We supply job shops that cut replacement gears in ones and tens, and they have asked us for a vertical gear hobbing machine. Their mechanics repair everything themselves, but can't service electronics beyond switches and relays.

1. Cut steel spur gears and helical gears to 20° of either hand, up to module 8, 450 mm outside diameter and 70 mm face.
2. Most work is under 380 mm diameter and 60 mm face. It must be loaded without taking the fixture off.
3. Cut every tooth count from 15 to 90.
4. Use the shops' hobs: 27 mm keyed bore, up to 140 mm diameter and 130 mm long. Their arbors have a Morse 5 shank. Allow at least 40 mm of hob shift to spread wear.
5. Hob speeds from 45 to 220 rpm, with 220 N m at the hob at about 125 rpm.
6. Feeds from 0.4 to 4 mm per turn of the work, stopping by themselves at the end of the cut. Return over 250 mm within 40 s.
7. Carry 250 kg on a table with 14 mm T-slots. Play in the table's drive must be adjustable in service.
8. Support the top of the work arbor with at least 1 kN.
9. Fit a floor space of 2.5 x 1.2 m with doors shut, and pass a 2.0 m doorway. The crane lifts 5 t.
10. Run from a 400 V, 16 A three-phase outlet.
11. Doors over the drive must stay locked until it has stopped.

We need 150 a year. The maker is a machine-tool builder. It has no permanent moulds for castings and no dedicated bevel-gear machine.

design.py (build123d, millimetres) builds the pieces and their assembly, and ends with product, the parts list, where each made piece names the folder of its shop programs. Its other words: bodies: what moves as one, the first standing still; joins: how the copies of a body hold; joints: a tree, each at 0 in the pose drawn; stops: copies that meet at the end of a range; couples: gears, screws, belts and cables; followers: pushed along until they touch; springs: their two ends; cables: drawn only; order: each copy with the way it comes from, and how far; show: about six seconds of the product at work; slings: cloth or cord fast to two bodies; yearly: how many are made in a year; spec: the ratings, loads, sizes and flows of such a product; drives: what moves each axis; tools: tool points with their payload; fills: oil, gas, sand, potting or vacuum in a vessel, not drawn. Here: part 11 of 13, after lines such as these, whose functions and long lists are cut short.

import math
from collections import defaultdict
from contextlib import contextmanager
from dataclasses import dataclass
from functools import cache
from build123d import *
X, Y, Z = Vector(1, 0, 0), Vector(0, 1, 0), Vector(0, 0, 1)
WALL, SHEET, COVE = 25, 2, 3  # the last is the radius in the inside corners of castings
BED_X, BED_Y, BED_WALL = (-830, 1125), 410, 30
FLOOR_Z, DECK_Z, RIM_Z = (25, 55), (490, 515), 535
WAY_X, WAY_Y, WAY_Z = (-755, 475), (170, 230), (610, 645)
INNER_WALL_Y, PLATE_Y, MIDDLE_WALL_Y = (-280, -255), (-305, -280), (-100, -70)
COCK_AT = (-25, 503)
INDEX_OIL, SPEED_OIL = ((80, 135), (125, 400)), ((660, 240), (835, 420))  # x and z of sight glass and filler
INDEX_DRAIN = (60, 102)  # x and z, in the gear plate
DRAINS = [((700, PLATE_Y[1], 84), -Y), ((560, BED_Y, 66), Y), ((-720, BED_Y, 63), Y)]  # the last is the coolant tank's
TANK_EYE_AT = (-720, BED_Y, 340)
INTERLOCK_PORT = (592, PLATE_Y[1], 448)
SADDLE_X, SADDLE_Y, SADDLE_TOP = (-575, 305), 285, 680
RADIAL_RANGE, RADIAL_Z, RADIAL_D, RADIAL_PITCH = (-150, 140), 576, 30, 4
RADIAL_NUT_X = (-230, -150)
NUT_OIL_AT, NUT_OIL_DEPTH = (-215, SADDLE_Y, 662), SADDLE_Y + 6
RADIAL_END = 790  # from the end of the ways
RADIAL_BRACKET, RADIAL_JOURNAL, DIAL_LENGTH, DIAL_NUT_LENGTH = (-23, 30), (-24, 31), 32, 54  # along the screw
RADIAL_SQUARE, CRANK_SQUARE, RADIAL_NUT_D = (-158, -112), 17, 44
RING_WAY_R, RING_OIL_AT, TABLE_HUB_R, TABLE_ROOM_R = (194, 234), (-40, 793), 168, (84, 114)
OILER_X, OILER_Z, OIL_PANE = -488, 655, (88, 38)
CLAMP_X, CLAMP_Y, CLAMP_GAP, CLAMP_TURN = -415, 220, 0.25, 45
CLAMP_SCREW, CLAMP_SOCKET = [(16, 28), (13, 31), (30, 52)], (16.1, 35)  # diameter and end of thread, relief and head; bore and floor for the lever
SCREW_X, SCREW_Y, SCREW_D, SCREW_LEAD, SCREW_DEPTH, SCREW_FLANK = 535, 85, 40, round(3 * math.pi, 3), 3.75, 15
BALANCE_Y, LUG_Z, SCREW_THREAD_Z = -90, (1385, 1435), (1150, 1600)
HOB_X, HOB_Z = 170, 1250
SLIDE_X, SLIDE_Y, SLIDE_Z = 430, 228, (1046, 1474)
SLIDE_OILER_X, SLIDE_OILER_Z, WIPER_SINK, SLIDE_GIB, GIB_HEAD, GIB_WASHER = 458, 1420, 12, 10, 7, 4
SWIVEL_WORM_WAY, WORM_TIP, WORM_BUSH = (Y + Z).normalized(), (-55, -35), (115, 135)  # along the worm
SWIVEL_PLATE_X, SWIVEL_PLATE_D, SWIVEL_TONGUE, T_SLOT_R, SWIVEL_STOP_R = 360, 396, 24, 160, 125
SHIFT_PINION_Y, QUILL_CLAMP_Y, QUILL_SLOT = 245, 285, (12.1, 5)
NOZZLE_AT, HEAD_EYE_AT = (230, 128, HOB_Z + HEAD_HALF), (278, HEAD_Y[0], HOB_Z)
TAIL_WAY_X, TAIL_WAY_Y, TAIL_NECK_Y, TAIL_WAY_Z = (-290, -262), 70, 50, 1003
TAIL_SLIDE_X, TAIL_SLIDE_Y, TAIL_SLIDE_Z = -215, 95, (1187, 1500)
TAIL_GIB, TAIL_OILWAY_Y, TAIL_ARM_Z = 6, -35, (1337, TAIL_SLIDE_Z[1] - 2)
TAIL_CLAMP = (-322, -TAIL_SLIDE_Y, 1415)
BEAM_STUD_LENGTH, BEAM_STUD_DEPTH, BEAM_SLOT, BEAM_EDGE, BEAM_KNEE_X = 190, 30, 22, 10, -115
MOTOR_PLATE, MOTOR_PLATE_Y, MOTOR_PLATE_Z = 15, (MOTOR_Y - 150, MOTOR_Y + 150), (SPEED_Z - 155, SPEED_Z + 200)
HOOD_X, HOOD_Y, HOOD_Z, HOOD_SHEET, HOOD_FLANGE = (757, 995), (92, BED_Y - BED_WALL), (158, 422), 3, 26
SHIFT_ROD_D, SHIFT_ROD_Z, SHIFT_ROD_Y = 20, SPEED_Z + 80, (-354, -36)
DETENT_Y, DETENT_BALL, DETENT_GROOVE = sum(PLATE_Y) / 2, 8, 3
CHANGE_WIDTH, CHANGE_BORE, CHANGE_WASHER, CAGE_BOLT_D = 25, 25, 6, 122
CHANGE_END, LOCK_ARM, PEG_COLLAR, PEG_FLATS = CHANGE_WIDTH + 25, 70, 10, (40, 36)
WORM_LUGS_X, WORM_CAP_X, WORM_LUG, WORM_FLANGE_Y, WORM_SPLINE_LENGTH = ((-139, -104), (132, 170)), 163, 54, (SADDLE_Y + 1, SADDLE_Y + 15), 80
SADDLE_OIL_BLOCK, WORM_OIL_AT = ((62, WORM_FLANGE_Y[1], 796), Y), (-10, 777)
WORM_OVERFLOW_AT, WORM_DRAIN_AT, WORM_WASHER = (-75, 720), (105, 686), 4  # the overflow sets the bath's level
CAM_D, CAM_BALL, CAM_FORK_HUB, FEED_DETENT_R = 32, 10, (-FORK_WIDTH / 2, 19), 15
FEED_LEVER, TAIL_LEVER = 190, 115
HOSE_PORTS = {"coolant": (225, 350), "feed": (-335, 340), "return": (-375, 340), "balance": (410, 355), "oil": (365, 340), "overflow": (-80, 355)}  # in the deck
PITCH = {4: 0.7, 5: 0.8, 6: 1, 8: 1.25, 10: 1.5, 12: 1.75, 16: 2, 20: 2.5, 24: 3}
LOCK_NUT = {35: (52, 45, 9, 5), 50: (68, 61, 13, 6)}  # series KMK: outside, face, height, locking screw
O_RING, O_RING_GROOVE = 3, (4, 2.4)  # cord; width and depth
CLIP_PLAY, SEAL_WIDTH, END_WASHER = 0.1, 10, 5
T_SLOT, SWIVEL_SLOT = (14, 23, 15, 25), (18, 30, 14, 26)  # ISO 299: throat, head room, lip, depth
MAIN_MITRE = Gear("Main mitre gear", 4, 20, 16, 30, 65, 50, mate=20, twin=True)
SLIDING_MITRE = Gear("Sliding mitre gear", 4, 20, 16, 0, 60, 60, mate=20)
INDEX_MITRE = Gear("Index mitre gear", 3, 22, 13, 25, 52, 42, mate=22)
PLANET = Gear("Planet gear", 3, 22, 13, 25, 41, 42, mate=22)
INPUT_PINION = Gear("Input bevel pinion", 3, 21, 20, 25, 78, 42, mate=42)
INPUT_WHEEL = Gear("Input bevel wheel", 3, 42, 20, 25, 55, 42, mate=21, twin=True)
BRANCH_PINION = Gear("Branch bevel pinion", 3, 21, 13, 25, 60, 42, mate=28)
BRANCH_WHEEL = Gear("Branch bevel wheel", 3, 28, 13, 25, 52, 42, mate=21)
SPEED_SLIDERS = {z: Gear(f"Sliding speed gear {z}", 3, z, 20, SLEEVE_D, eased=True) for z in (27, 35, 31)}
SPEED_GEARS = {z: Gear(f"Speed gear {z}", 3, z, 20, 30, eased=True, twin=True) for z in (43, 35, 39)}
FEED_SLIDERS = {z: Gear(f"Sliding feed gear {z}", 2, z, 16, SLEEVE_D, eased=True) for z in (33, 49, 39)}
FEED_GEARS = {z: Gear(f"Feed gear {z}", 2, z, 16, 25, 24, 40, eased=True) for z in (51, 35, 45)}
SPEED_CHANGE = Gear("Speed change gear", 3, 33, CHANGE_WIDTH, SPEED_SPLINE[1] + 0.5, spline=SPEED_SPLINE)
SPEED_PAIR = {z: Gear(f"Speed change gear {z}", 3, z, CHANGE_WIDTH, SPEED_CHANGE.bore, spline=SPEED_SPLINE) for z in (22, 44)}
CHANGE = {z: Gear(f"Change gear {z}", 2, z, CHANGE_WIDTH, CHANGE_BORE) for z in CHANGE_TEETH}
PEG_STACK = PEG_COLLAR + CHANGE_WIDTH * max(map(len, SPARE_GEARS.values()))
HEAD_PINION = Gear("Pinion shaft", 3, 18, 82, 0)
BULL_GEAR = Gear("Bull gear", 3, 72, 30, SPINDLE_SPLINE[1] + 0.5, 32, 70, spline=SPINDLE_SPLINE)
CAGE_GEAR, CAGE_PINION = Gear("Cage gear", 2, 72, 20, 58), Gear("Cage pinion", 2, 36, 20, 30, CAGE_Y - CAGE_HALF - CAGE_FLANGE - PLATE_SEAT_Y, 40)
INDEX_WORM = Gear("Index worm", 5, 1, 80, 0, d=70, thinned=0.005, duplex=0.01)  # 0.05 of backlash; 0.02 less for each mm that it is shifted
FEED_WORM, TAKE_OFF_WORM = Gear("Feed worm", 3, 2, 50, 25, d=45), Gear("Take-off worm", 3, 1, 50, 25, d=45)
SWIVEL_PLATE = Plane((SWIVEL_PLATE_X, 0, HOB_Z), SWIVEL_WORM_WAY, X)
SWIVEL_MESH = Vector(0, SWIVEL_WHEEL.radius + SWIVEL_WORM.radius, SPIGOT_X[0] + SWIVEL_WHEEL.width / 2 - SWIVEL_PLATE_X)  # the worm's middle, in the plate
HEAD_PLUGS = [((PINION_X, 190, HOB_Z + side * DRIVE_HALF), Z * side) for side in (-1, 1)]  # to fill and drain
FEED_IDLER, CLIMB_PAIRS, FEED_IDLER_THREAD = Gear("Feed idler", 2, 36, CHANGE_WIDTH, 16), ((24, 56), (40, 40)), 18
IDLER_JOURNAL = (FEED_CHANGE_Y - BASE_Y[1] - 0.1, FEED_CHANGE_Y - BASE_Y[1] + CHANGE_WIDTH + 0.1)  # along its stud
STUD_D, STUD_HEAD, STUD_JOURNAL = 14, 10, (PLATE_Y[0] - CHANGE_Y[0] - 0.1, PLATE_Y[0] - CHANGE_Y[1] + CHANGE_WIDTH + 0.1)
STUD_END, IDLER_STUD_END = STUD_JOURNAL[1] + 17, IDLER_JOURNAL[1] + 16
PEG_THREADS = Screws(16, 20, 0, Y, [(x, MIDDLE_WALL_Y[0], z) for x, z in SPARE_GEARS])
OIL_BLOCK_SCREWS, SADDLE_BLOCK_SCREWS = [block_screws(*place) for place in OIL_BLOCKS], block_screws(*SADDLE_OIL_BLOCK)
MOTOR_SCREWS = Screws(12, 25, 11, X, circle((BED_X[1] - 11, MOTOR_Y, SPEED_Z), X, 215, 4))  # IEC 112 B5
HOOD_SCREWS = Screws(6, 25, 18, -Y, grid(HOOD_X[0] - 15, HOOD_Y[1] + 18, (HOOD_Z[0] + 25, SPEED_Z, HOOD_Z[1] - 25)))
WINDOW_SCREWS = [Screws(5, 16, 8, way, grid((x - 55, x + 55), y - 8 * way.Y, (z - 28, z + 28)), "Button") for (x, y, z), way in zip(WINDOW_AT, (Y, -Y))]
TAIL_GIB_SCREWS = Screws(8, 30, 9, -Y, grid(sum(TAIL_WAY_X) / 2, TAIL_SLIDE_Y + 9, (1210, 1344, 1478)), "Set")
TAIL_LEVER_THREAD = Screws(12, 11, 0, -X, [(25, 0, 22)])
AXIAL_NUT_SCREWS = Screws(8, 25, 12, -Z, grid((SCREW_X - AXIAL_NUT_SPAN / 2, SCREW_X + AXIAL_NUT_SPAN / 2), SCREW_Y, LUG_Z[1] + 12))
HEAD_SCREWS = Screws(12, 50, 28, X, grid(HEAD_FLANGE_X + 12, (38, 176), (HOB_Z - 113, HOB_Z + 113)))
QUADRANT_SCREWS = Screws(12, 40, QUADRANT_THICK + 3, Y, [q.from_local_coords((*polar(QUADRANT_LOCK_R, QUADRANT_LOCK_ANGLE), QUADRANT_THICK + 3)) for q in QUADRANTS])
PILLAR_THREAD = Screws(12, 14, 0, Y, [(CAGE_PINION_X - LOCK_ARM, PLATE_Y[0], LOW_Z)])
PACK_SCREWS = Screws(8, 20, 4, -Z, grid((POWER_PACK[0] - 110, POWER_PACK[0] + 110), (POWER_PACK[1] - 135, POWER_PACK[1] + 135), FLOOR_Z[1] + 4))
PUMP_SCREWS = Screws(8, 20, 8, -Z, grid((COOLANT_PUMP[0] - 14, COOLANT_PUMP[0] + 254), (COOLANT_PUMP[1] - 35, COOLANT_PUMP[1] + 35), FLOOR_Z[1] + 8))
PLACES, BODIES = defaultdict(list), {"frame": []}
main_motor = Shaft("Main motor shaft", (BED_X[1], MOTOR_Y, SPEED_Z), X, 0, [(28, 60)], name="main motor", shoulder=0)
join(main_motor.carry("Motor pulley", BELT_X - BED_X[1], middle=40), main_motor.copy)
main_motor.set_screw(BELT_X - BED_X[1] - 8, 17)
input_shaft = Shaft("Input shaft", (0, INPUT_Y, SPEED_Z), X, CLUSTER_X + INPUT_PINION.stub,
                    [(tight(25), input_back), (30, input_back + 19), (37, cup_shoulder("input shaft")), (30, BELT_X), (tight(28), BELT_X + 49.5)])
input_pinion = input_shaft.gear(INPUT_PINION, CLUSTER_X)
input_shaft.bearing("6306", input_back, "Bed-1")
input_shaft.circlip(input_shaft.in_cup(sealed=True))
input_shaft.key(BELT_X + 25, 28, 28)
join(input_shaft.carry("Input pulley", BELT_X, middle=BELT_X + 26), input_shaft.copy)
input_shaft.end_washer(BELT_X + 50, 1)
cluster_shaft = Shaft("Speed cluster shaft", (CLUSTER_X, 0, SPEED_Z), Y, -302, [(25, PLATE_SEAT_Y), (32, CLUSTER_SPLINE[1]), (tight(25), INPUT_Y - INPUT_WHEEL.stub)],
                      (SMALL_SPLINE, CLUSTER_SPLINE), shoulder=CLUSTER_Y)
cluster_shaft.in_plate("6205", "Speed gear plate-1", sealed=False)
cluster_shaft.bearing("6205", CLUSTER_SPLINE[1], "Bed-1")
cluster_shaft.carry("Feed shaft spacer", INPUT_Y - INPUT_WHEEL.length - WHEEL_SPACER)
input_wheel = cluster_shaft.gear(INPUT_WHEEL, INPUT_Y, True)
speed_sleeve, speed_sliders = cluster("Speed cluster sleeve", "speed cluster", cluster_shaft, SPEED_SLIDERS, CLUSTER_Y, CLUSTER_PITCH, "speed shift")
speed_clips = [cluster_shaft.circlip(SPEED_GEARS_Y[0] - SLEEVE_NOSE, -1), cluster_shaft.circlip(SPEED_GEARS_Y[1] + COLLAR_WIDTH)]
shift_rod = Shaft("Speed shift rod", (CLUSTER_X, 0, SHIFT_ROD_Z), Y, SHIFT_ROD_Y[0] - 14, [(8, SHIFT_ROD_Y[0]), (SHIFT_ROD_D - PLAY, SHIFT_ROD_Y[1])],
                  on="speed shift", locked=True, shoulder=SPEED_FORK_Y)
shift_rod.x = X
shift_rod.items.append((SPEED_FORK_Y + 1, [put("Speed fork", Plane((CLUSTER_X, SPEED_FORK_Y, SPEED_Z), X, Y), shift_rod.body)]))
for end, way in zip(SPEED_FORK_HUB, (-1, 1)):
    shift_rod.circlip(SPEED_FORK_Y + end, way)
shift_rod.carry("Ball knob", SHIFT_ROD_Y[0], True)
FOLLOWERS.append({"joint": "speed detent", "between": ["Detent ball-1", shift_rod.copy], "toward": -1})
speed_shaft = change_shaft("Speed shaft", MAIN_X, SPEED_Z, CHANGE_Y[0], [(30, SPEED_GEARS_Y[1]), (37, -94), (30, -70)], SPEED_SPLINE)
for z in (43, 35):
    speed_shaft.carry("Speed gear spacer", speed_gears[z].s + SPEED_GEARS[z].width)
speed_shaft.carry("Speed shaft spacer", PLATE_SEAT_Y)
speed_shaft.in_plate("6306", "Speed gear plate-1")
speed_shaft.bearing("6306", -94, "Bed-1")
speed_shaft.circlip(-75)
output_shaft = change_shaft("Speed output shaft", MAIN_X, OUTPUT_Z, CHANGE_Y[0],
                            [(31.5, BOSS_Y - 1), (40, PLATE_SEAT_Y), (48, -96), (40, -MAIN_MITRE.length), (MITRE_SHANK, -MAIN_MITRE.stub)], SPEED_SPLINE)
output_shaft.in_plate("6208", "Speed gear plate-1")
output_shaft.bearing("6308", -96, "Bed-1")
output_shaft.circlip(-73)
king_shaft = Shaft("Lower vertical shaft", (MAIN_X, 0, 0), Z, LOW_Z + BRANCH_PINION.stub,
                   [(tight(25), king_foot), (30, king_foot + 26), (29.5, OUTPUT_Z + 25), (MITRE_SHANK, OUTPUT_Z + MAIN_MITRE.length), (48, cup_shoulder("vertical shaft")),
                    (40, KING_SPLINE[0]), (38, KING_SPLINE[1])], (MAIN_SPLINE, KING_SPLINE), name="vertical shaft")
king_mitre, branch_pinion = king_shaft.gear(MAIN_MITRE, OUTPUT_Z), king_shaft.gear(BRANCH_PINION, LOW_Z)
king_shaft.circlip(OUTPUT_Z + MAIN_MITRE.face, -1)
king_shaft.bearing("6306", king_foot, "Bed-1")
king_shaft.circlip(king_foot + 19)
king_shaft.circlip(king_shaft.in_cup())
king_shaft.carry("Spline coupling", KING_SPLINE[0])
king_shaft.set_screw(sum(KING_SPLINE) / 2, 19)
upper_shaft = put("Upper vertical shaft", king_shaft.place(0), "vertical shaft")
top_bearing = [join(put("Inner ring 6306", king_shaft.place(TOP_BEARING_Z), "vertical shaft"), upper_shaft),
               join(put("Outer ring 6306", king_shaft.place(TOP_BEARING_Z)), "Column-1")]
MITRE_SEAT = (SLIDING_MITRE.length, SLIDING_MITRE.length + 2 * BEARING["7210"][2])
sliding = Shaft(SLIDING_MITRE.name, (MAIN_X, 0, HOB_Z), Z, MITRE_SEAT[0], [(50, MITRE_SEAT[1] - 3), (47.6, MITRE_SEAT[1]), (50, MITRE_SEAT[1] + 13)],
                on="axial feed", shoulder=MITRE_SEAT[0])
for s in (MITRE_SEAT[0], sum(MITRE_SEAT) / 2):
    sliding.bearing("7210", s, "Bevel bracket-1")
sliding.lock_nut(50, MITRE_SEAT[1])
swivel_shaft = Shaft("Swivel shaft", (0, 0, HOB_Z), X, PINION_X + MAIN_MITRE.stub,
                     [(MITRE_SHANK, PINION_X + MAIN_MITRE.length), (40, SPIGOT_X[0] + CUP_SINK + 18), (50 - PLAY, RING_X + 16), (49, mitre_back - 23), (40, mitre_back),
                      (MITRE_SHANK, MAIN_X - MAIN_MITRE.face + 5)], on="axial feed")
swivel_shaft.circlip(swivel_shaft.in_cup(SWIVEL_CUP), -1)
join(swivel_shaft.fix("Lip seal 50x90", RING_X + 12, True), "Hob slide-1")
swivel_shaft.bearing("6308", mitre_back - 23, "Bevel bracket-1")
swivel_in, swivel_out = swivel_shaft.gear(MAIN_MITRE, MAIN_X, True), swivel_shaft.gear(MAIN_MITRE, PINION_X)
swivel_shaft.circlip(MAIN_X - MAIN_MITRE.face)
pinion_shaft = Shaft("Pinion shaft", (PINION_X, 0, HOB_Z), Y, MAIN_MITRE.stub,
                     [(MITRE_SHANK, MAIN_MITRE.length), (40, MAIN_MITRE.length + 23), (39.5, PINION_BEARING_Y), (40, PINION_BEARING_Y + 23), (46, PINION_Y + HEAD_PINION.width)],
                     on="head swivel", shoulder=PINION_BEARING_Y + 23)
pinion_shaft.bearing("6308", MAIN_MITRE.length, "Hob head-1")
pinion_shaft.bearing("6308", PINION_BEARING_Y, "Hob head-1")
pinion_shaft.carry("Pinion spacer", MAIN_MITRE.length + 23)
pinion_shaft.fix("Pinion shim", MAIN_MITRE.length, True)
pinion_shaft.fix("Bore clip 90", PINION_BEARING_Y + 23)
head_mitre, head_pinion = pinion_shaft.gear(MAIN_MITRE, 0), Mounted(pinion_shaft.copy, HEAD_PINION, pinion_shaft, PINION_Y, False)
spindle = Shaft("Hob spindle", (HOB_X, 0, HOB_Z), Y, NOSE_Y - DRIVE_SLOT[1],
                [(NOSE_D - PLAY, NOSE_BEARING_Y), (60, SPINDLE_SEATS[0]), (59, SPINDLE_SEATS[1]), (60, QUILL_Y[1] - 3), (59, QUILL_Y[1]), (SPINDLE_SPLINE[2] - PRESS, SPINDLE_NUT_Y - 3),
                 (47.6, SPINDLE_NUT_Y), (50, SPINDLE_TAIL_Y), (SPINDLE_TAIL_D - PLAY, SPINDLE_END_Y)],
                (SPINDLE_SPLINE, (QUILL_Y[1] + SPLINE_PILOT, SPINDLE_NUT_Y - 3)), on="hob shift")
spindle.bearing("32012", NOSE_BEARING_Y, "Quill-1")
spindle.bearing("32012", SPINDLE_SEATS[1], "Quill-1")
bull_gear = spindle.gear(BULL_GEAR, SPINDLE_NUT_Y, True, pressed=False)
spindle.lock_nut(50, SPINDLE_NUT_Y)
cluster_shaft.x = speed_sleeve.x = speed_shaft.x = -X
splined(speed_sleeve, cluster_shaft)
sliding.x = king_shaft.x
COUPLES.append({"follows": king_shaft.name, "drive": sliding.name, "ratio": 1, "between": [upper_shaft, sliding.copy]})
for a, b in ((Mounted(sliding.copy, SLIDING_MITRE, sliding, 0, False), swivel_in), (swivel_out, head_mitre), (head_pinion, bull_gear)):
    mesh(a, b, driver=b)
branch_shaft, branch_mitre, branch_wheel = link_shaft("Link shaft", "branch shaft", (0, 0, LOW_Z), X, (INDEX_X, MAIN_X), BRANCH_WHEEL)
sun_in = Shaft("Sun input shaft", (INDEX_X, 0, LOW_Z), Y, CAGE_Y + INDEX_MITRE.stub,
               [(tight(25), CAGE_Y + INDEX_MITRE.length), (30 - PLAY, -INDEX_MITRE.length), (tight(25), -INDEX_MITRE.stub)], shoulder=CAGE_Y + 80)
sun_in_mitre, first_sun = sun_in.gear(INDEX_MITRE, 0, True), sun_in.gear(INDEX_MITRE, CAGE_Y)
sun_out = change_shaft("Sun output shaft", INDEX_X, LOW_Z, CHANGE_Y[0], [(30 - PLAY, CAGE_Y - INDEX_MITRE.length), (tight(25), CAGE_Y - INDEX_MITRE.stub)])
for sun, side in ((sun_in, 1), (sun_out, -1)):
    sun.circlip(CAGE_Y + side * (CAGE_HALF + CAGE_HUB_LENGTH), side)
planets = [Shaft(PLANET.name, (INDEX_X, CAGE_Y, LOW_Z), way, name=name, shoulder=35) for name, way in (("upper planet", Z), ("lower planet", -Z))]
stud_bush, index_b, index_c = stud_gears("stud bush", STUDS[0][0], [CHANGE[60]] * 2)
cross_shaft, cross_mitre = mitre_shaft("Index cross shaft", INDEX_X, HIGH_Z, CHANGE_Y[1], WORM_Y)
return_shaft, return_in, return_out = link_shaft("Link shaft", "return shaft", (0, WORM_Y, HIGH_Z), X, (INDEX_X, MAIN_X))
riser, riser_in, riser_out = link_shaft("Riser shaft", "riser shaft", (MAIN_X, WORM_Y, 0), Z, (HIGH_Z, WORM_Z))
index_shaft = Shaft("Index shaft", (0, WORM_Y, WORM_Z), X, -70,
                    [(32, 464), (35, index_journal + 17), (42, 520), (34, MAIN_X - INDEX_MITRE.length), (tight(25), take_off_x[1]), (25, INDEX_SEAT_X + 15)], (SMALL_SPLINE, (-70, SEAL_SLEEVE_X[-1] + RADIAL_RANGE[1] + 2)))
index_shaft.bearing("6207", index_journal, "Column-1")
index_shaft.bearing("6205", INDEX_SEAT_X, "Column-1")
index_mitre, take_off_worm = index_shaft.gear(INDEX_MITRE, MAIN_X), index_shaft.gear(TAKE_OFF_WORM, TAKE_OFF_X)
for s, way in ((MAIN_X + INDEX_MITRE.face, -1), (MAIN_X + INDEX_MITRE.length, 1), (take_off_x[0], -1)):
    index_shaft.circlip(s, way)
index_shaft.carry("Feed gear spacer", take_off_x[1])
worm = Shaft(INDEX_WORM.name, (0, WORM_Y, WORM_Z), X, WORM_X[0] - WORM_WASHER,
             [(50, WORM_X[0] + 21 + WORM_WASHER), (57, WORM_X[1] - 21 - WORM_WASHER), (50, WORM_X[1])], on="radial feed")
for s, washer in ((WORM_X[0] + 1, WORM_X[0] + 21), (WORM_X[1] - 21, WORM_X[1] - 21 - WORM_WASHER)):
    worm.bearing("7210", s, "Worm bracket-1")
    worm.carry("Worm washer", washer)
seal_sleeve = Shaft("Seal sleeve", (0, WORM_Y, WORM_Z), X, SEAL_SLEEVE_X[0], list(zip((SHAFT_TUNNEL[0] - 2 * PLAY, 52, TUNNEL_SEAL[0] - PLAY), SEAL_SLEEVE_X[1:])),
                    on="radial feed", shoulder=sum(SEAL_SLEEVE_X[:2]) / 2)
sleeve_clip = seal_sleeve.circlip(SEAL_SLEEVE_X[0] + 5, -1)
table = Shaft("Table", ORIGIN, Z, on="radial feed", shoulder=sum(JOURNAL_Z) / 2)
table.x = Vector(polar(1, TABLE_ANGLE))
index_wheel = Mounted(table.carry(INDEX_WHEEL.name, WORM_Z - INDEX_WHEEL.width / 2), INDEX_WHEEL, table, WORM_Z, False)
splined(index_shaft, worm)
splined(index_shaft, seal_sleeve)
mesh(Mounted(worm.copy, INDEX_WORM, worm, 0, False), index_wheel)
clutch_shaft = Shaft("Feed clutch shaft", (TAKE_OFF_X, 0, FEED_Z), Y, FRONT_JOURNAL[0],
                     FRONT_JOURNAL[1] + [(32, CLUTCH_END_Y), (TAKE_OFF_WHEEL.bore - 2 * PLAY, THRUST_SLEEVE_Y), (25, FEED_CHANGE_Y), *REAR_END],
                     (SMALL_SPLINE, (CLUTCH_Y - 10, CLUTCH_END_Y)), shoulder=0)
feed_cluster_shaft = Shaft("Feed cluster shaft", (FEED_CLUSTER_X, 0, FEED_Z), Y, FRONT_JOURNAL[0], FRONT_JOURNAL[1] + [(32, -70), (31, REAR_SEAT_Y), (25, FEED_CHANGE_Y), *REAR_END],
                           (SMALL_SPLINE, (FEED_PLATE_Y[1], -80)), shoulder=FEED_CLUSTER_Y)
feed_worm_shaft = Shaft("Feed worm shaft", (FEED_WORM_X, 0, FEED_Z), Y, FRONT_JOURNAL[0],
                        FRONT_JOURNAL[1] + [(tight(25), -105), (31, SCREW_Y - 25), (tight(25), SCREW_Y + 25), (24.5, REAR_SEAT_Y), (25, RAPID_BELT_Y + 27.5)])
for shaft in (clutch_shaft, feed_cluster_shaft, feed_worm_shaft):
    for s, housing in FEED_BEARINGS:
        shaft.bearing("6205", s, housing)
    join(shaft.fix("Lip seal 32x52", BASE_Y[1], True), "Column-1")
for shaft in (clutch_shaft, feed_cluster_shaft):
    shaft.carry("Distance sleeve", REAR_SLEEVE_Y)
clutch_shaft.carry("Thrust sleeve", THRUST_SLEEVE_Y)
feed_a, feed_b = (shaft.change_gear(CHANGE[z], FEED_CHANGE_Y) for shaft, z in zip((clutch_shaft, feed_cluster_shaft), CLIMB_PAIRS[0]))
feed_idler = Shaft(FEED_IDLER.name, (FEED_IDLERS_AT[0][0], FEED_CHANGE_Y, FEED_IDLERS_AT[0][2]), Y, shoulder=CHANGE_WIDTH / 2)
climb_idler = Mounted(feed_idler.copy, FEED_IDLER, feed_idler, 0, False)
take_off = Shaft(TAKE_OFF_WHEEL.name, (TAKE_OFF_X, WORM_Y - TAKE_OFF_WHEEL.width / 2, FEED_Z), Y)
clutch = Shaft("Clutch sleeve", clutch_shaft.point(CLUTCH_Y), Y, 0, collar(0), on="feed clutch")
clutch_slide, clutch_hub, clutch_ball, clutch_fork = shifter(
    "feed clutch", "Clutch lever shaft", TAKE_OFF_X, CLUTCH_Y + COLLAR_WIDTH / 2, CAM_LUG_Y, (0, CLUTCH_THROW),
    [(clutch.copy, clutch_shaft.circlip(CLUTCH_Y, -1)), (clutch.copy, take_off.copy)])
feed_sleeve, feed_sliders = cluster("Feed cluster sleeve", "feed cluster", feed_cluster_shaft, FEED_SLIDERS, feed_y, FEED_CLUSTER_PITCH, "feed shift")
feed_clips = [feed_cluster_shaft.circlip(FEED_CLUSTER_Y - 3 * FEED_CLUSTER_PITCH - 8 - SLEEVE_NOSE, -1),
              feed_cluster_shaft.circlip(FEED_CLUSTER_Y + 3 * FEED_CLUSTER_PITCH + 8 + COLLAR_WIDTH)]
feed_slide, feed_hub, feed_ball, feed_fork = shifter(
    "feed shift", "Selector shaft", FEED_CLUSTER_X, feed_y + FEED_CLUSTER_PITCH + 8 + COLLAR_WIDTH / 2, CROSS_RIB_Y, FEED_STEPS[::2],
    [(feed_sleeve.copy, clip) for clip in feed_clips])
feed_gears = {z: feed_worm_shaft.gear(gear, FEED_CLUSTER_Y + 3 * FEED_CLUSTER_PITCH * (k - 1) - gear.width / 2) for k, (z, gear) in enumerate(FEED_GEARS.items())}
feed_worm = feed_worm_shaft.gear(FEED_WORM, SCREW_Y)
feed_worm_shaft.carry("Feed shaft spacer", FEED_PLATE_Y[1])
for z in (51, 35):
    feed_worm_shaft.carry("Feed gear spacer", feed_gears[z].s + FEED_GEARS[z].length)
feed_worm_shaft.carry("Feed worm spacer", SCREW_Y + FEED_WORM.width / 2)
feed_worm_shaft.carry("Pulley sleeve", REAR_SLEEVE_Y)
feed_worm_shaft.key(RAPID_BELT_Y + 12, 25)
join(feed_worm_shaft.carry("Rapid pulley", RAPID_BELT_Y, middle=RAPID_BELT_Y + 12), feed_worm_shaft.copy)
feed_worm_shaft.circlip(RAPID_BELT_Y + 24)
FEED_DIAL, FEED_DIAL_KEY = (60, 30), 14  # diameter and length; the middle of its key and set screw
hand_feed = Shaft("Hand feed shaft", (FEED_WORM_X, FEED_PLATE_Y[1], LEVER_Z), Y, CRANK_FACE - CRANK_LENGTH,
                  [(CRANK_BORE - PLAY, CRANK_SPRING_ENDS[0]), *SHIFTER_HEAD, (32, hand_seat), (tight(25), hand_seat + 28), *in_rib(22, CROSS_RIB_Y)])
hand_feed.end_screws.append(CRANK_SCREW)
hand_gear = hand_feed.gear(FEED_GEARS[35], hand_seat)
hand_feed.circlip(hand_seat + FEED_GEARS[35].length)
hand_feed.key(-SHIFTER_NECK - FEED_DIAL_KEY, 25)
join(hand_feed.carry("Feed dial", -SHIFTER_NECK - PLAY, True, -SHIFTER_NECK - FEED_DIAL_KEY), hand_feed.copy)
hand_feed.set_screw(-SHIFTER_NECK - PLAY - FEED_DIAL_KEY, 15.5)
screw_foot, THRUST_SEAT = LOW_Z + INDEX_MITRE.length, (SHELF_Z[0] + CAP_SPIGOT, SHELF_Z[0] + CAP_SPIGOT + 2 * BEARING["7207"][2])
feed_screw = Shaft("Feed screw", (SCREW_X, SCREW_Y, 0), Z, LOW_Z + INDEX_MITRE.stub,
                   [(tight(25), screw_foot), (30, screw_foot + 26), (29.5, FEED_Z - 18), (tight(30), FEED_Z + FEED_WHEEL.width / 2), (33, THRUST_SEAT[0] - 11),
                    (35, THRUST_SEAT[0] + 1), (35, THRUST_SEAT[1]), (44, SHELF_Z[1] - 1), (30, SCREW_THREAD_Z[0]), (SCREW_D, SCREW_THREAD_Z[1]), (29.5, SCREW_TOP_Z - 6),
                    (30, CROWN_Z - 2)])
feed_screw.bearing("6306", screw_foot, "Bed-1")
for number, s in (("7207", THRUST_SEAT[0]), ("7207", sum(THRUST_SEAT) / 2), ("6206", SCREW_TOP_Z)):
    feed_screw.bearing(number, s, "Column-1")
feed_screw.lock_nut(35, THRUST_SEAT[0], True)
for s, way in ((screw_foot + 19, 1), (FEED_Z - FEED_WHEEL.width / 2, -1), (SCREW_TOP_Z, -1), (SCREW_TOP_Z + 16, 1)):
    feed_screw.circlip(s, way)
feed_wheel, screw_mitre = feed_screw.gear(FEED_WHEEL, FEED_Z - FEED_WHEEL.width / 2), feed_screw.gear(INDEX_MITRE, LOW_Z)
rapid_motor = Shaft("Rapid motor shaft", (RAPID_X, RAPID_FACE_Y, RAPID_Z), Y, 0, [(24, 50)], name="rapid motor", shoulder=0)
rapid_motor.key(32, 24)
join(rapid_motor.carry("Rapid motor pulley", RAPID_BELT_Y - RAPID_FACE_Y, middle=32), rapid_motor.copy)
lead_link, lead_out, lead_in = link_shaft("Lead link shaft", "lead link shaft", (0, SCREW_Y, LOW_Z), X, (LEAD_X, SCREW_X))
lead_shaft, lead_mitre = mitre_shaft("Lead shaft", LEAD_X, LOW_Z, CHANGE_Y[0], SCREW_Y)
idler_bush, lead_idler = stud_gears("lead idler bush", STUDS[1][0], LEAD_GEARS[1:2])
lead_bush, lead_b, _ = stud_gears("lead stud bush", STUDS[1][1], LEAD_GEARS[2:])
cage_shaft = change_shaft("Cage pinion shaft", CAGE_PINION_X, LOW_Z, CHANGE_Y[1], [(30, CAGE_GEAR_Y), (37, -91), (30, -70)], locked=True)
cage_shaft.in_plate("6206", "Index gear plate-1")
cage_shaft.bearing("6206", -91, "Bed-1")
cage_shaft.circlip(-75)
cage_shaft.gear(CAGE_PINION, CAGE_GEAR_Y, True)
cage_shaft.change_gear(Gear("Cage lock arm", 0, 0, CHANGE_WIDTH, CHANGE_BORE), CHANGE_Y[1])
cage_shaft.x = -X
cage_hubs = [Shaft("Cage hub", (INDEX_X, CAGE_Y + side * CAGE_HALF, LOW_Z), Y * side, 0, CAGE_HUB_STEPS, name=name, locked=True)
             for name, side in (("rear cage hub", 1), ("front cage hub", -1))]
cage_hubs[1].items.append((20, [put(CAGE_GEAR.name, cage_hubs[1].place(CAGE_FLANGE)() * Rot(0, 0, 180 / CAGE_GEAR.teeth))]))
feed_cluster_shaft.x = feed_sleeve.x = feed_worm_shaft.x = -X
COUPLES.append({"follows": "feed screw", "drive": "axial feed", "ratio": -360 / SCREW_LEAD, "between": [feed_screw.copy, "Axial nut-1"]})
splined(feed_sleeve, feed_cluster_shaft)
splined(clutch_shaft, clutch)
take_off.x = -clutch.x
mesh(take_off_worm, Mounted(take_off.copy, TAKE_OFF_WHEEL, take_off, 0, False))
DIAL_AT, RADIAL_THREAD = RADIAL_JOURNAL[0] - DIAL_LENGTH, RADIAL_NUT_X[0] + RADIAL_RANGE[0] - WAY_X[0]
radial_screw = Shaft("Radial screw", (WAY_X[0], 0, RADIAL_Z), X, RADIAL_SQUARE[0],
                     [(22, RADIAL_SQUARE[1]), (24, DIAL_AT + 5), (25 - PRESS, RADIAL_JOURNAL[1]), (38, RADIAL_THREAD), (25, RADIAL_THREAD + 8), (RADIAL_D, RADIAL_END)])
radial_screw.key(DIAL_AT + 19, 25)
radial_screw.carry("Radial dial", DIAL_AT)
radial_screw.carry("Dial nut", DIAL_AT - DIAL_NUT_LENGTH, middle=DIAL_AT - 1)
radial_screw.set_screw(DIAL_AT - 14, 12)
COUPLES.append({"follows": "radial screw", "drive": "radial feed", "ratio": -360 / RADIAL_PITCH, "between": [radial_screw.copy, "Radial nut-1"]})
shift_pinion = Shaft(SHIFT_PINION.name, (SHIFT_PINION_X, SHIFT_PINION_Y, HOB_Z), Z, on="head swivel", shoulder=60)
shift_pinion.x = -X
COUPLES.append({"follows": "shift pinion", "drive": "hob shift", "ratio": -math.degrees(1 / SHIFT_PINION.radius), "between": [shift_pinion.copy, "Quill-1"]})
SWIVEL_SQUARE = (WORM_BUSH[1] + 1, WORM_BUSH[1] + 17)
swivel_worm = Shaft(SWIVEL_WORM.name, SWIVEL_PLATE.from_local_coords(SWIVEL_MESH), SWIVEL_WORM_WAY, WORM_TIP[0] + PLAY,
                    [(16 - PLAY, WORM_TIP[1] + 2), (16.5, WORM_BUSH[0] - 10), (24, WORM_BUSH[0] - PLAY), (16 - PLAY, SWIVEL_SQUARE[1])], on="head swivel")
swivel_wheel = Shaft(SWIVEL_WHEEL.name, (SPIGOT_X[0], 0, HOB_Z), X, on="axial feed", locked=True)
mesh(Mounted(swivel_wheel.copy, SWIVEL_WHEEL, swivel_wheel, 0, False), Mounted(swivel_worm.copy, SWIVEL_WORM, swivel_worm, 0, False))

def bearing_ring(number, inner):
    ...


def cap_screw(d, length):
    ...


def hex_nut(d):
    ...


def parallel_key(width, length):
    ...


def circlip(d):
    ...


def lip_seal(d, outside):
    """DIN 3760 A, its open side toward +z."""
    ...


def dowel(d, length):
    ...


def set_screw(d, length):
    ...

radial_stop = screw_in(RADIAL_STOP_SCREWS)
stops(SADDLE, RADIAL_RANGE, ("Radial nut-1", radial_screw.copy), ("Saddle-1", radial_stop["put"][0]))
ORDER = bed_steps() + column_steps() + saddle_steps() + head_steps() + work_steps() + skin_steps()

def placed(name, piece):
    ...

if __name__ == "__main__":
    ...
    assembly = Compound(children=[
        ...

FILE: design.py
        *placed("Cap screw M8x45", cap_screw(8, 45)),  # Cap screw M8x45
        *placed("Cap screw M10x25", cap_screw(10, 25)),  # Cap screw M10x25
        *placed("Cap screw M10x40", cap_screw(10, 40)),  # Cap screw M10x40
        *placed("Cap screw M10x80", cap_screw(10, 80)),  # Cap screw M10x80
        *placed("Cap screw M12x25", cap_screw(12, 25)),  # Cap screw M12x25
        *placed("Cap screw M12x40", cap_screw(12, 40)),  # Cap screw M12x40
        *placed("Cap screw M12x50", cap_screw(12, 50)),  # Cap screw M12x50
        *placed("Cap screw M12x70", cap_screw(12, 70)),  # Cap screw M12x70
        *placed("Cap screw M12x80", cap_screw(12, 80)),  # Cap screw M12x80
        *placed("Cap screw M12x90", cap_screw(12, 90)),  # Cap screw M12x90
        *placed("Cap screw M16x60", cap_screw(16, 60)),  # Cap screw M16x60
        *placed("Cap screw M20x70", cap_screw(20, 70)),  # Cap screw M20x70
        *placed("Circlip 20", circlip(20)),  # Circlip 20
        *placed("Circlip 25", circlip(25)),  # Circlip 25
        *placed("Circlip 30", circlip(30)),  # Circlip 30
        *placed("Circlip 32", circlip(32)),  # Circlip 32
        *placed("Circlip 40", circlip(40)),  # Circlip 40
        *placed("Circlip 45", circlip(45)),  # Circlip 45
        *placed("Circlip 50", circlip(50)),  # Circlip 50
        *placed("Dowel 8x30", dowel(8, 30)),  # Dowel 8x30
        *placed("Dowel 8x70", dowel(8, 70)),  # Dowel 8x70
        *placed("Dowel 10x40", dowel(10, 40)),  # Dowel 10x40
        *placed("Dowel 10x60", dowel(10, 60)),  # Dowel 10x60
        *placed("Dowel 16x70", dowel(16, 70)),  # Dowel 16x70
        *placed("Inner ring 6010", bearing_ring("6010", inner=True)),  # Inner ring 6010
        *placed("Inner ring 6205", bearing_ring("6205", inner=True)),  # Inner ring 6205
        *placed("Inner ring 6206", bearing_ring("6206", inner=True)),  # Inner ring 6206
        *placed("Inner ring 6207", bearing_ring("6207", inner=True)),  # Inner ring 6207
        *placed("Inner ring 6208", bearing_ring("6208", inner=True)),  # Inner ring 6208
        *placed("Inner ring 6306", bearing_ring("6306", inner=True)),  # Inner ring 6306
        *placed("Inner ring 6308", bearing_ring("6308", inner=True)),  # Inner ring 6308
        *placed("Inner ring 7207", bearing_ring("7207", inner=True)),  # Inner ring 7207
        *placed("Inner ring 7210", bearing_ring("7210", inner=True)),  # Inner ring 7210
        *placed("Inner ring 32012", bearing_ring("32012", inner=True)),  # Inner ring 32012
        *placed("Key 8x14", parallel_key(8, 14)),  # Key 8x14
        *placed("Key 8x18", parallel_key(8, 18)),  # Key 8x18
        *placed("Key 8x22", parallel_key(8, 22)),  # Key 8x22
        *placed("Key 8x28", parallel_key(8, 28)),  # Key 8x28
        *placed("Key 7x63", parallel_key(7, 63)),  # Key 7x63
        *placed("Lip seal 30x62", lip_seal(30, 62)),  # Lip seal 30x62
        *placed("Lip seal 30x72", lip_seal(30, 72)),  # Lip seal 30x72
        *placed("Lip seal 30x80", lip_seal(30, 80)),  # Lip seal 30x80
        *placed("Lip seal 32x52", lip_seal(32, 52)),  # Lip seal 32x52
        *placed("Lip seal 40x62", lip_seal(40, 62)),  # Lip seal 40x62
        *placed("Lip seal 40x80", lip_seal(40, 80)),  # Lip seal 40x80
        *placed("Lip seal 50x90", lip_seal(50, 90)),  # Lip seal 50x90
        *placed("Lip seal 70x95", lip_seal(70, 95)),  # Lip seal 70x95
        *placed("Nut M8", hex_nut(8)),  # Nut M8
        *placed("Nut M10", hex_nut(10)),  # Nut M10
        *placed("Nut M12", hex_nut(12)),  # Nut M12
        *placed("Nut M16", hex_nut(16)),  # Nut M16
        *placed("Nut M20", hex_nut(20)),  # Nut M20
        *placed("Nut M24x1.5", hex_nut(24)),  # Nut M24x1.5
        *placed("Outer ring 6010", bearing_ring("6010", inner=False)),  # Outer ring 6010
        *placed("Outer ring 6205", bearing_ring("6205", inner=False)),  # Outer ring 6205
        *placed("Outer ring 6206", bearing_ring("6206", inner=False)),  # Outer ring 6206
        *placed("Outer ring 6207", bearing_ring("6207", inner=False)),  # Outer ring 6207
        *placed("Outer ring 6208", bearing_ring("6208", inner=False)),  # Outer ring 6208
        *placed("Outer ring 6306", bearing_ring("6306", inner=False)),  # Outer ring 6306
        *placed("Outer ring 6308", bearing_ring("6308", inner=False)),  # Outer ring 6308
        *placed("Outer ring 7207", bearing_ring("7207", inner=False)),  # Outer ring 7207
        *placed("Outer ring 7210", bearing_ring("7210", inner=False)),  # Outer ring 7210
        *placed("Outer ring 32012", bearing_ring("32012", inner=False)),  # Outer ring 32012
        *placed("Set screw M8x10", set_screw(8, 10)),  # Set screw M8x10
        *placed("Set screw M8x30", set_screw(8, 30)),  # Set screw M8x30
        *placed("Set screw M10x16", set_screw(10, 16)),  # Set screw M10x16
        *placed("Set screw M12x16", set_screw(12, 16)),  # Set screw M12x16
    ])

# ---------------------------------------------------------------- product
GREEN, YELLOW, DARK, BLACKENED, BRIGHT = "#7f9470 paint", "#f0b00a paint", "#34363c paint", "blackened steel", "steel"
MADE = [
    ("cast iron GJL-300", GREEN, "Bed, Column, Saddle, Tailstock column, Beam, Hob slide, Hob head, Tailstock slide"),
    ("cast iron GJL-300", "cast iron", "Table, Swivel plate"),
    ("cast iron", GREEN, "Speed gear plate, Index gear plate, Worm bracket, Tailstock arm, Bevel bracket, Head gear cover, Outboard bearing, Radial bracket, Control box"),
    ("cast iron", "cast iron", "Quadrant, Bearing cup 62, Sealed cup 62, Bearing cup 80, Worm bearing cap, Bearing cap 72, Mitre bearing cap, Saddle gib, Slide gib, Differential cage, "
                               "Index shaft cap, Motor pulley, Input pulley, Rapid motor pulley, Rapid pulley, Swivel wheel"),
    ("cast iron", "#6f6c68 paint", "Feed plate"),
    ("cast iron", YELLOW, "Fixture base"),
    ("cast iron", DARK, "Flywheel, Top bearing cap"),
    ("steel DC01", GREEN, "Left door, Right door, Speed door, Belt cover, Feed gear cover, Louvred cover, Screen holder, Splash guard, Left guard side, Right guard side, "
                          "Slide apron, Round lid, Crown lid, Top lid, Gauge plate, Cabinet, Cabinet door, Motor hood, End lid"),
    ("steel DC01", YELLOW, "Way cover"),
    ("steel DC01", DARK, "Button plate"),
    ("steel DC01", "zinc steel", "Chip screen, Mounting panel, Swivel vernier"),
    ("steel DC01", BRIGHT, "Worm shim"),
    ("spring steel", BRIGHT, "Detent spring, Crank spring"),
    ("aluminium 5052-H32", "#4c524e paint", "Rating plate"),
    ("mild steel S235", GREEN, "Motor plate, Rapid motor plate, Guard bracket, Door strike, Lock strike"),
    ("mild steel S235", BLACKENED, "Gib shim"),
    ("mild steel S235", "chrome", "Clamp lever"),
    ("steel C45", GREEN, "Front tail keeper, Rear tail keeper"),
    ("steel C45", BLACKENED, "Saddle keeper, Slide keeper, Work seat, Work nut, Dial nut, Tail clamp screw, Tail clamp lever, Beam washer, Trip dog, Lever hub, Feed dial, "
                             "Feed lever, Cage lock arm, Quadrant stud, Stud nut, Swivel nut, Drawbar, Shift pinion, Quill, Gib lug, Lock pillar, Gear peg, "
                             "End washer M8, End washer M10, Change gear washer, Gib washer, Dog rail, End dog, Feed idler stud, Crank dog, Table plug"),
    ("steel C45", "chrome", "Radial dial, Clamp screw"),
    ("steel C45", BRIGHT, "Input shaft, Speed cluster shaft, Speed shaft, Speed output shaft, Lower vertical shaft, Upper vertical shaft, Spline coupling, Swivel shaft, "
                          "Link shaft, Sun input shaft, Sun output shaft, Index cross shaft, Riser shaft, Index shaft, Feed clutch shaft, Feed cluster shaft, "
                          "Feed screw, Lead link shaft, Lead shaft, Cage pinion shaft, Selector shaft, Clutch lever shaft, Radial screw, Speed cluster sleeve, "
                          "Feed worm shaft, Hand feed shaft, Feed cluster sleeve, Cage hub, Distance sleeve, Thrust sleeve, Table ring, Work sleeve, Arbor spacer, Clamp strip, "
                          "Tail lug, Tail gib, Speed shift rod, Cluster ring, Speed gear spacer, Speed shaft spacer, "
                          "Feed gear spacer, Feed shaft spacer, Feed worm spacer, Pulley sleeve, Flywheel sleeve, Swivel worm, "
                          "Pinion spacer, Pinion shim, Seal sleeve, Worm washer"),
    ("alloy steel 42CrMo4", BRIGHT, "Hob spindle, Hob arbor, Work arbor"),
    ("alloy steel 42CrMo4", BLACKENED, "Tail centre"),
    ("case-hardening steel 20MnCr5", BRIGHT, "Clutch sleeve, Planet pin, " + ", ".join(gear.name for gear in (
        MAIN_MITRE, SLIDING_MITRE, INDEX_MITRE, PLANET, INPUT_PINION, INPUT_WHEEL, BRANCH_PINION, BRANCH_WHEEL, HEAD_PINION, BULL_GEAR, INDEX_WORM, FEED_WORM,
        TAKE_OFF_WORM))),
    ("steel C45", BRIGHT, ", ".join(gear.name for gear in (
        *SPEED_SLIDERS.values(), *SPEED_GEARS.values(), *FEED_SLIDERS.values(), *FEED_GEARS.values(), SPEED_CHANGE, *SPEED_PAIR.values(), *CHANGE.values(),
        CAGE_GEAR, CAGE_PINION))),
    ("bronze CuSn12", "bronze", "Index wheel, Feed worm wheel, Take-off worm wheel, Radial nut, Axial nut, Table bush, Outboard bush, Cage bush, Stud bush, Shift fork, "
                                "Speed fork, Clamp pad, Swivel worm bush, Planet bush, Feed idler"),
]
PIECES = {name: {"folder": name.lower().replace(" ", "_").replace("-", "_"), "material": material, "finish": finish}
          for material, finish, names in MADE for name in names.split(", ")}
for name in ("Splash guard", "Left guard side", "Right guard side"):
    PIECES[name]["inside"] = YELLOW


def thread(male, d, pitch, start, end):
    return {"male": male, "d": d, "pitch": pitch, **{word: list(Vector(0, 0, p) if isinstance(p, (int, float)) else Vector(p)) for word, p in (("from", start), ("to", end))}}


def fine(d, pitch, at, way, length):
    """A tapped port."""
    return thread(False, d, pitch, at, Vector(at) + way * length)


def through(screws, length):
    """The threads of a pattern that are tapped right through a wall."""
    return [fine(screws.d, PITCH[screws.d], Vector(p) + screws.way * screws.grip, screws.way, length) for p in screws.points]


def bought(what, finish, **grams):
    """One bought unit; its pieces are named with _ for a space."""
    for name, mass in grams.items():
        PIECES[name.replace("_", " ")] = {"bought": what, "finish": finish, "grams": mass}


bought("three-phase motor IEC 112M B5 400 V 4 kW 1430 rpm", "grey paint", Main_motor=42000, Main_motor_shaft=770)
bought("three-phase motor IEC 90S B14 400 V 1.1 kW 1410 rpm", "grey paint", Rapid_motor=20000, Rapid_motor_shaft=530)
bought("hydraulic cylinder 40/22 x 320, rear flange, 63 bar", BRIGHT, Balance_cylinder=3100, Balance_rod=1500)
bought("hydraulic cylinder 40/22 x 270, rear flange, 63 bar", BRIGHT, Tail_cylinder=2800, Tail_rod=1600)
bought("hydraulic power pack 400 V 1.1 kW 6 l/min 20 bar with tank, scavenge pump, filter, relief valve and pressure switch", "grey paint", Power_pack=34000)
bought("self-priming coolant pump 400 V 125 W 25 l/min", "grey paint", Coolant_pump=7500)
bought("rotary 4/3 hand valve G1/4 with detents", "chrome", Tailstock_valve=1400, Tailstock_valve_handle=800)
bought("V-belt SPA 932, of a matched set", "black rubber", Main_belt=115)
bought("V-belt SPZ 1060", "black rubber", Rapid_belt=80)
bought("gear hob module 3, 80 x 80 x 27, one start, coated high-speed steel", "brass", Hob=1900)
bought("way wiper 60 x 30 in a steel case", "zinc steel", Way_wiper=40)
bought("oil level window 136 x 82", "#77787a paint", Oil_window=170)
bought("oil level window 136 x 82", "#26282a plastic", Oil_window_pane=10)
bought("mains plug IEC 60309 400 V 16 A, three poles and earth", "red plastic", Mains_plug=140)
bought("oil sight glass M27x1.5", "aluminium", Oil_eye=30)
bought("oil flow indicator M27x1.5", DARK, Flow_indicator=150)
bought("oil nipple M8x1", "zinc steel", Oil_nipple=8)
bought("flush grease nipple DIN 3405 A, M5", "zinc steel", Grease_nipple=1.5)
bought("cock M16x1.5", "brass", Drain_cock=110)
bought("coolant cock with nozzle, M12 stem", DARK, Coolant_nozzle=450)
bought("lift-off hinge 14 x 64 with 110 degree stop", GREEN, Left_hinge_pin=80, Right_hinge_pin=80, Cabinet_hinge_pin=85, Hinge_knuckle=35)
bought("recessed pull 80 x 40", "#2c3a26 plastic", Door_pull=15)
bought("machine lamp 24 V 40 W on a flexible arm", DARK, Work_lamp=1600)
bought("push button 22 mm, 24 V, make contact", "#58c08c plastic", Green_button=40)
bought("push button 22 mm, 24 V, break contact", "#d0606a plastic", Red_button=40)
bought("emergency stop button 22 mm, two break contacts", "#b8243a plastic", Stop_button=60)
bought("selector switch 22 mm, 24 V", "chrome", Selector_switch=50)
bought("pilot lamp 22 mm 24 V 0.5 W", "grey plastic", Pilot_lamp=20)
bought("lockable isolator 400 V 25 A, three poles", "#f0c030 plastic", Isolator=180)
bought("lockable isolator 400 V 25 A, three poles", "#b02020 plastic", Isolator_knob=30)
bought("panel pressure gauge 63 mm 40 bar", "white paint", Pressure_gauge=200)
bought("ring nut M22x1", "black plastic", Ring_nut_M22=2)
bought("ring nut M63x1.5", "zinc steel", Ring_nut_M63=55)
bought("spacer sleeve 16 x 8.4 x 10", "zinc steel", Panel_spacer=11)
bought("top-hat rail EN 60715 35 x 7.5", "zinc steel", Mounting_rail=120)
bought("motor circuit breaker 400 V, three poles, set to its motor", "grey plastic", Motor_breaker=280)
bought("miniature circuit breaker 400 V 4 A", "white plastic", Circuit_breaker=115)
bought("safety relay 24 V 2 W, two channels, with a contact that closes 30 s after the drives are cut", "yellow plastic", Safety_relay=180)
bought("contactor 400 V 12 A, coil 24 V 2 W", "grey plastic", Contactor=330)
bought("strip of ten terminals 4 mm2, one for earth", "grey plastic", Terminal_strip=100)
bought("control transformer 400 V to 24 V 250 VA", DARK, Transformer=4200)
bought("gland M22x1 for lines of 8 to 14", "black plastic", Cable_gland=12)
bought("cable gland M50x1.5 IP68 with sealing ring and an NBR insert for nine cables", "black plastic", Multiple_gland=95)
bought("sealing cap 52 x 10", "black rubber", Sealing_cap_52=25)
bought("screw plug DIN 908 M16x1.5 with seal", "zinc steel", Drain_plug=25)
bought("vented filler plug M27x1.5", "zinc steel", Filler_plug=70)
bought("oil metering block, four outlets for 4 mm pipe", "brass", Oil_block=150)
bought("pipe union M8x1 for 4 mm pipe", "brass", Oil_fitting=12)
bought("ball knob DIN 319 32 M8", "black plastic", Ball_knob=22)
bought("magnetic door catch 40 N", "grey plastic", Door_catch=35)
bought("guard locking switch 24 V 3 W, locked by spring, two break contacts", "red plastic", Door_switch=160)
bought("tongue for a guard locking switch, 29 long", "zinc steel", Lock_tongue=21)
bought("flat seal strip 5 x 5, rubber NBR", "black rubber", Sill_seal=11)
bought("folding way cover 246 wide, 39 to 340 long, coated fabric", "black rubber", Folding_cover=230)
bought("thrust ball bearing 51105", BRIGHT, Thrust_shaft_ring=36, Thrust_housing_ring=20)
bought("limit switch 24 V, break contact", "black plastic", Limit_switch=85, Limit_plunger=5)
bought("quarter-turn lock M22 for a square key", "chrome", Cabinet_lock=40, Lock_cam=70)
bought("edge seal, rubber EPDM", "black rubber", Cabinet_seal=60)
bought("earthing weld stud M6 with nut", "zinc steel", Earth_stud=7)
bought("slotted wiring duct 25 x 40", "grey plastic", Wiring_duct=45)
bought("tapered knob M12", "black plastic", Lever_knob=45)
bought("lock nut KMK 7 with locking insert and set screw", BRIGHT, Lock_nut_KMK7=75)
bought("lock nut KMK 10 with locking insert and set screw", BRIGHT, Lock_nut_KMK10=160)
bought("inductive proximity sensor M8x1 24 V, make contact", "chrome", Clutch_sensor=18)
bought("washer ISO 7093 M12", "zinc steel", Large_washer_M12=22)
PIECES.update({"Beam stud": {"bought": f"ROD M20x{BEAM_STUD_LENGTH}", "finish": BLACKENED},
               "Detent ball": {"bought": f"BALL {DETENT_BALL}"}, "Cam ball": {"bought": f"BALL {CAM_BALL}"}})

for name in PLACES:
    kind, _, size = name.rpartition(" ")
    standard = {"Cap screw": "ISO4762", "Button screw": "ISO7380", "Set screw": "ISO4026", "Nut": "ISO4032", "Washer": "ISO7089",
                "Key": "parallel key DIN 6885", "T-bolt": "T-slot bolt DIN 787", "T-nut": "T-slot nut DIN 508", "Dowel": "ISO2338"}
    if kind in standard:
        PIECES[name] = {"bought": f"{standard[kind]} {size}", "finish": BLACKENED, "material": "steel C45"}
    elif kind in ("Circlip", "Bore clip"):
        PIECES[name] = {"bought": f"circlip DIN {471 + (kind != 'Circlip')} {size}", "finish": BLACKENED, "material": "spring steel", "flexible": True}
    elif kind == "Lip seal":
        PIECES[name] = {"bought": f"shaft seal DIN 3760 A {size}x{SEAL_WIDTH}", "finish": "black rubber", "material": "rubber NBR"}
    elif kind == "O-ring":
        PIECES[name] = {"bought": f"O-ring {size} x {O_RING}", "finish": "black rubber", "material": "rubber NBR"}
    elif kind in ("Inner ring", "Outer ring"):
        PIECES[name] = {"bought": {"6": "BEARING ", "7": "angular contact bearing ", "3": "taper roller bearing "}[size[0]] + size, "material": "bearing steel 100Cr6"}
for name in ("Left hinge pin", "Right hinge pin", "Cabinet hinge pin", "Hinge knuckle", "Earth stud", "Lock tongue"):
    PIECES[name]["material"] = "mild steel S235"
PIECES["Cap screw M12x80"]["finish"] = YELLOW
PIECES["Bore clip 90"]["bought"] = "circlip SB 90"
PIECES["Key 7x63"]["bought"] = "cutter key DIN 138 7x7x63"
PIECES["Sill seal"]["material"] = "rubber NBR"
PIECES["Folding cover"]["material"] = "fabric"
for name in ("Main belt", "Rapid belt"):
    PIECES[name]["material"] = "rubber CR"

THREADS = {
    "Feed screw": [thread(True, SCREW_D, SCREW_LEAD, *SCREW_THREAD_Z), thread(True, 35, 1.5, THRUST_SEAT[0] - 11, THRUST_SEAT[0] + 1)],
    "Axial nut": [thread(False, SCREW_D, SCREW_LEAD, -AXIAL_NUT_SCREWS.grip, LUG_Z[1] - LUG_Z[0])],
    "Radial screw": [thread(True, RADIAL_D, RADIAL_PITCH, RADIAL_THREAD + 8, RADIAL_END), thread(True, 24, 1.5, RADIAL_SQUARE[1], DIAL_AT + 2)],
    "Radial nut": [thread(False, RADIAL_D, RADIAL_PITCH, -12, RADIAL_NUT_X[1] - RADIAL_NUT_X[0])],
    "Dial nut": [thread(False, 24, 1.5, 0, DIAL_NUT_LENGTH - 2), thread(False, 8, 1.25, (12, 0, DIAL_NUT_LENGTH - 14), (32, 0, DIAL_NUT_LENGTH - 14))],
    "Feed dial": [thread(False, 8, 1.25, (15.8, 0, FEED_DIAL_KEY), (FEED_DIAL[0] / 2, 0, FEED_DIAL_KEY))],
    "Sliding mitre gear": [thread(True, 50, 1.5, MITRE_SEAT[1], sliding.steps[-1][1])],
    "Shift pinion": [thread(True, 12, 1.75, -104, -89)],
    "Swivel plate": [thread(False, 30, 1.5, SWIVEL_MESH + X * (WORM_BUSH[0] - 3), SWIVEL_MESH + X * SWIVEL_SQUARE[1]),
                     *(fine(12, 1.75, SWIVEL_PLATE.to_local_coords(Vector(SWIVEL_PLATE_X, y, z)), Z, SWIVEL_TONGUE) for _, y, z in HEAD_SCREWS.points)],
    "Swivel nut": [fine(12, 1.75, (T_SLOT_R, 0, 1), Z, SWIVEL_SLOT[3] - 1.5)],
    "Swivel worm bush": [thread(True, 30, 1.5, 0, WORM_BUSH[1] - WORM_BUSH[0])],
    "Hob slide": [fine(8, 1, (SLIDE_OILER_X, side * SLIDE_Y, SLIDE_OILER_Z), Y * -side, 10) for side in (-1, 1)],
    "Hob head": [fine(27, 1.5, HEAD_EYE_AT, Y, 15), *(fine(16, 1.5, at, -way, 15) for at, way in HEAD_PLUGS), fine(12, 1.75, (HOB_X, QUILL_CLAMP_Y, HOB_Z + 88), -Z, 30)],
    "Clutch sensor": [thread(True, 8, 1, -36, 0)],
    **{f"Lock nut KMK{d // 5}": [thread(False, d, 1.5, 0, height)] for d, (_, _, height, _) in LOCK_NUT.items()},
    "T-nut M6": [thread(False, 6, 1, -6, 4)],
    "Motor hood": through(HOOD_SCREWS, HOOD_SHEET),
    "Feed idler stud": [thread(True, 12, 1.75, -FEED_IDLER_THREAD, -3), thread(True, 10, 1.5, IDLER_JOURNAL[1] + 2.3, IDLER_STUD_END)],
    "Bed": [*(fine(16, 1.5, at, -way, 14) for at, way in DRAINS), fine(16, 1.5, (BED_X[0], *COCK_AT), X, 16), fine(22, 1, INTERLOCK_PORT, Y, WALL), fine(27, 1.5, TANK_EYE_AT, -Y, 15),
            *(fine(22, 1, (x, y, DECK_Z[1]), -Z, WALL) for x, y in HOSE_PORTS.values()), *through(PACK_SCREWS, BED_WALL), *through(PUMP_SCREWS, BED_WALL)],
    "Speed gear plate": [fine(27, 1.5, (x, PLATE_Y[0], z), Y, WALL) for x, z in SPEED_OIL],
    "Index gear plate": [*(fine(27, 1.5, (x, PLATE_Y[0], z), Y, WALL) for x, z in INDEX_OIL), *through(QUADRANT_SCREWS, WALL), *through(PILLAR_THREAD, WALL),
                         fine(16, 1.5, (INDEX_DRAIN[0], PLATE_Y[0], INDEX_DRAIN[1]), Y, WALL)],
    "Motor plate": through(MOTOR_SCREWS, MOTOR_PLATE),
    "Spline coupling": [fine(8, 1.25, (19.2, 0, 22), X, 8.8)],
    "Saddle": [t for side in (-1, 1) for t in (thread(False, 16, 2, (CLAMP_X, side * CLAMP_Y, WAY_Z[1] + 7), (CLAMP_X, side * CLAMP_Y, SADDLE_TOP)),
                                              fine(8, 1, (OILER_X, side * SADDLE_Y, OILER_Z), Y * -side, 10))] + [fine(8, 1, NUT_OIL_AT, -Y, 10)],
    "Worm bracket": [*(fine(8, 1, (x, WORM_FLANGE_Y[1], z), -Y, 14) for x, z in (RING_OIL_AT, WORM_OIL_AT, WORM_OVERFLOW_AT)),
                     fine(16, 1.5, (WORM_DRAIN_AT[0], WORM_FLANGE_Y[1], WORM_DRAIN_AT[1]), -Y, 14), *through(WINDOW_SCREWS[1], 14), *through(SADDLE_BLOCK_SCREWS, 14)],
    "Motor pulley": [thread(False, 8, 1.25, (17.3, 0, -8), (27, 0, -8))],
    **{shaft.copy[:-2]: [thread(True, 16, 2, shaft.start, shaft.start + 22)] for shaft in (speed_shaft, output_shaft, sun_out, cross_shaft, lead_shaft, cage_shaft)},
    "Speed shift rod": [thread(True, 8, 1.25, shift_rod.start, SHIFT_ROD_Y[0])],
    "Gear peg": [thread(True, 16, 2, -PEG_THREADS.length, -4), thread(True, 16, 2, PEG_STACK + 3, PEG_STACK + CHANGE_END - CHANGE_WIDTH)],
    "Lock pillar": [thread(True, 12, 1.75, -PILLAR_THREAD.length, -3)],
    "Ball knob": [thread(False, 8, 1.25, 0, 16)],
    "Drain plug": [thread(True, 16, 1.5, -12, 0)],
    "Filler plug": [thread(True, 27, 1.5, -12, 0)],
    "Oil fitting": [thread(True, 8, 1, -8, 0)],
    "Clamp screw": [thread(True, 16, 2, 0, CLAMP_SCREW[0][1])],
    "Front tail keeper": [thread(False, 16, 2, TAIL_CLAMP, Vector(TAIL_CLAMP) + Y * 43)],
    "Tail clamp screw": [thread(True, 16, 2, -40, -2), *through(TAIL_LEVER_THREAD, 13)],
    "Tailstock slide": through(TAIL_GIB_SCREWS, TAIL_SLIDE_Y - TAIL_WAY_Y - TAIL_GIB - 0.5),
    "Lever hub": [thread(False, 12, 1.75, (16, 0, 35), (29, 0, 35))],
    **{name: [thread(True, 12, 1.75, -11, -3), thread(True, 12, 1.75, length + 3, length + 18)] for name, length in (("Feed lever", FEED_LEVER), ("Tail clamp lever", TAIL_LEVER))},
    "Lever knob": [thread(False, 12, 1.75, 0, 22)],
    "Work arbor": [thread(True, 24, 1.5, -56, -28), thread(True, 24, 2, 244, 304)],
    "Quadrant stud": [thread(True, 16, 1.5, 16, STUD_JOURNAL[0]), thread(True, 10, 1.5, STUD_JOURNAL[1] + 2.3, STUD_END)],
    "Stud nut": [thread(False, 16, 1.5, 0, 9.9)],
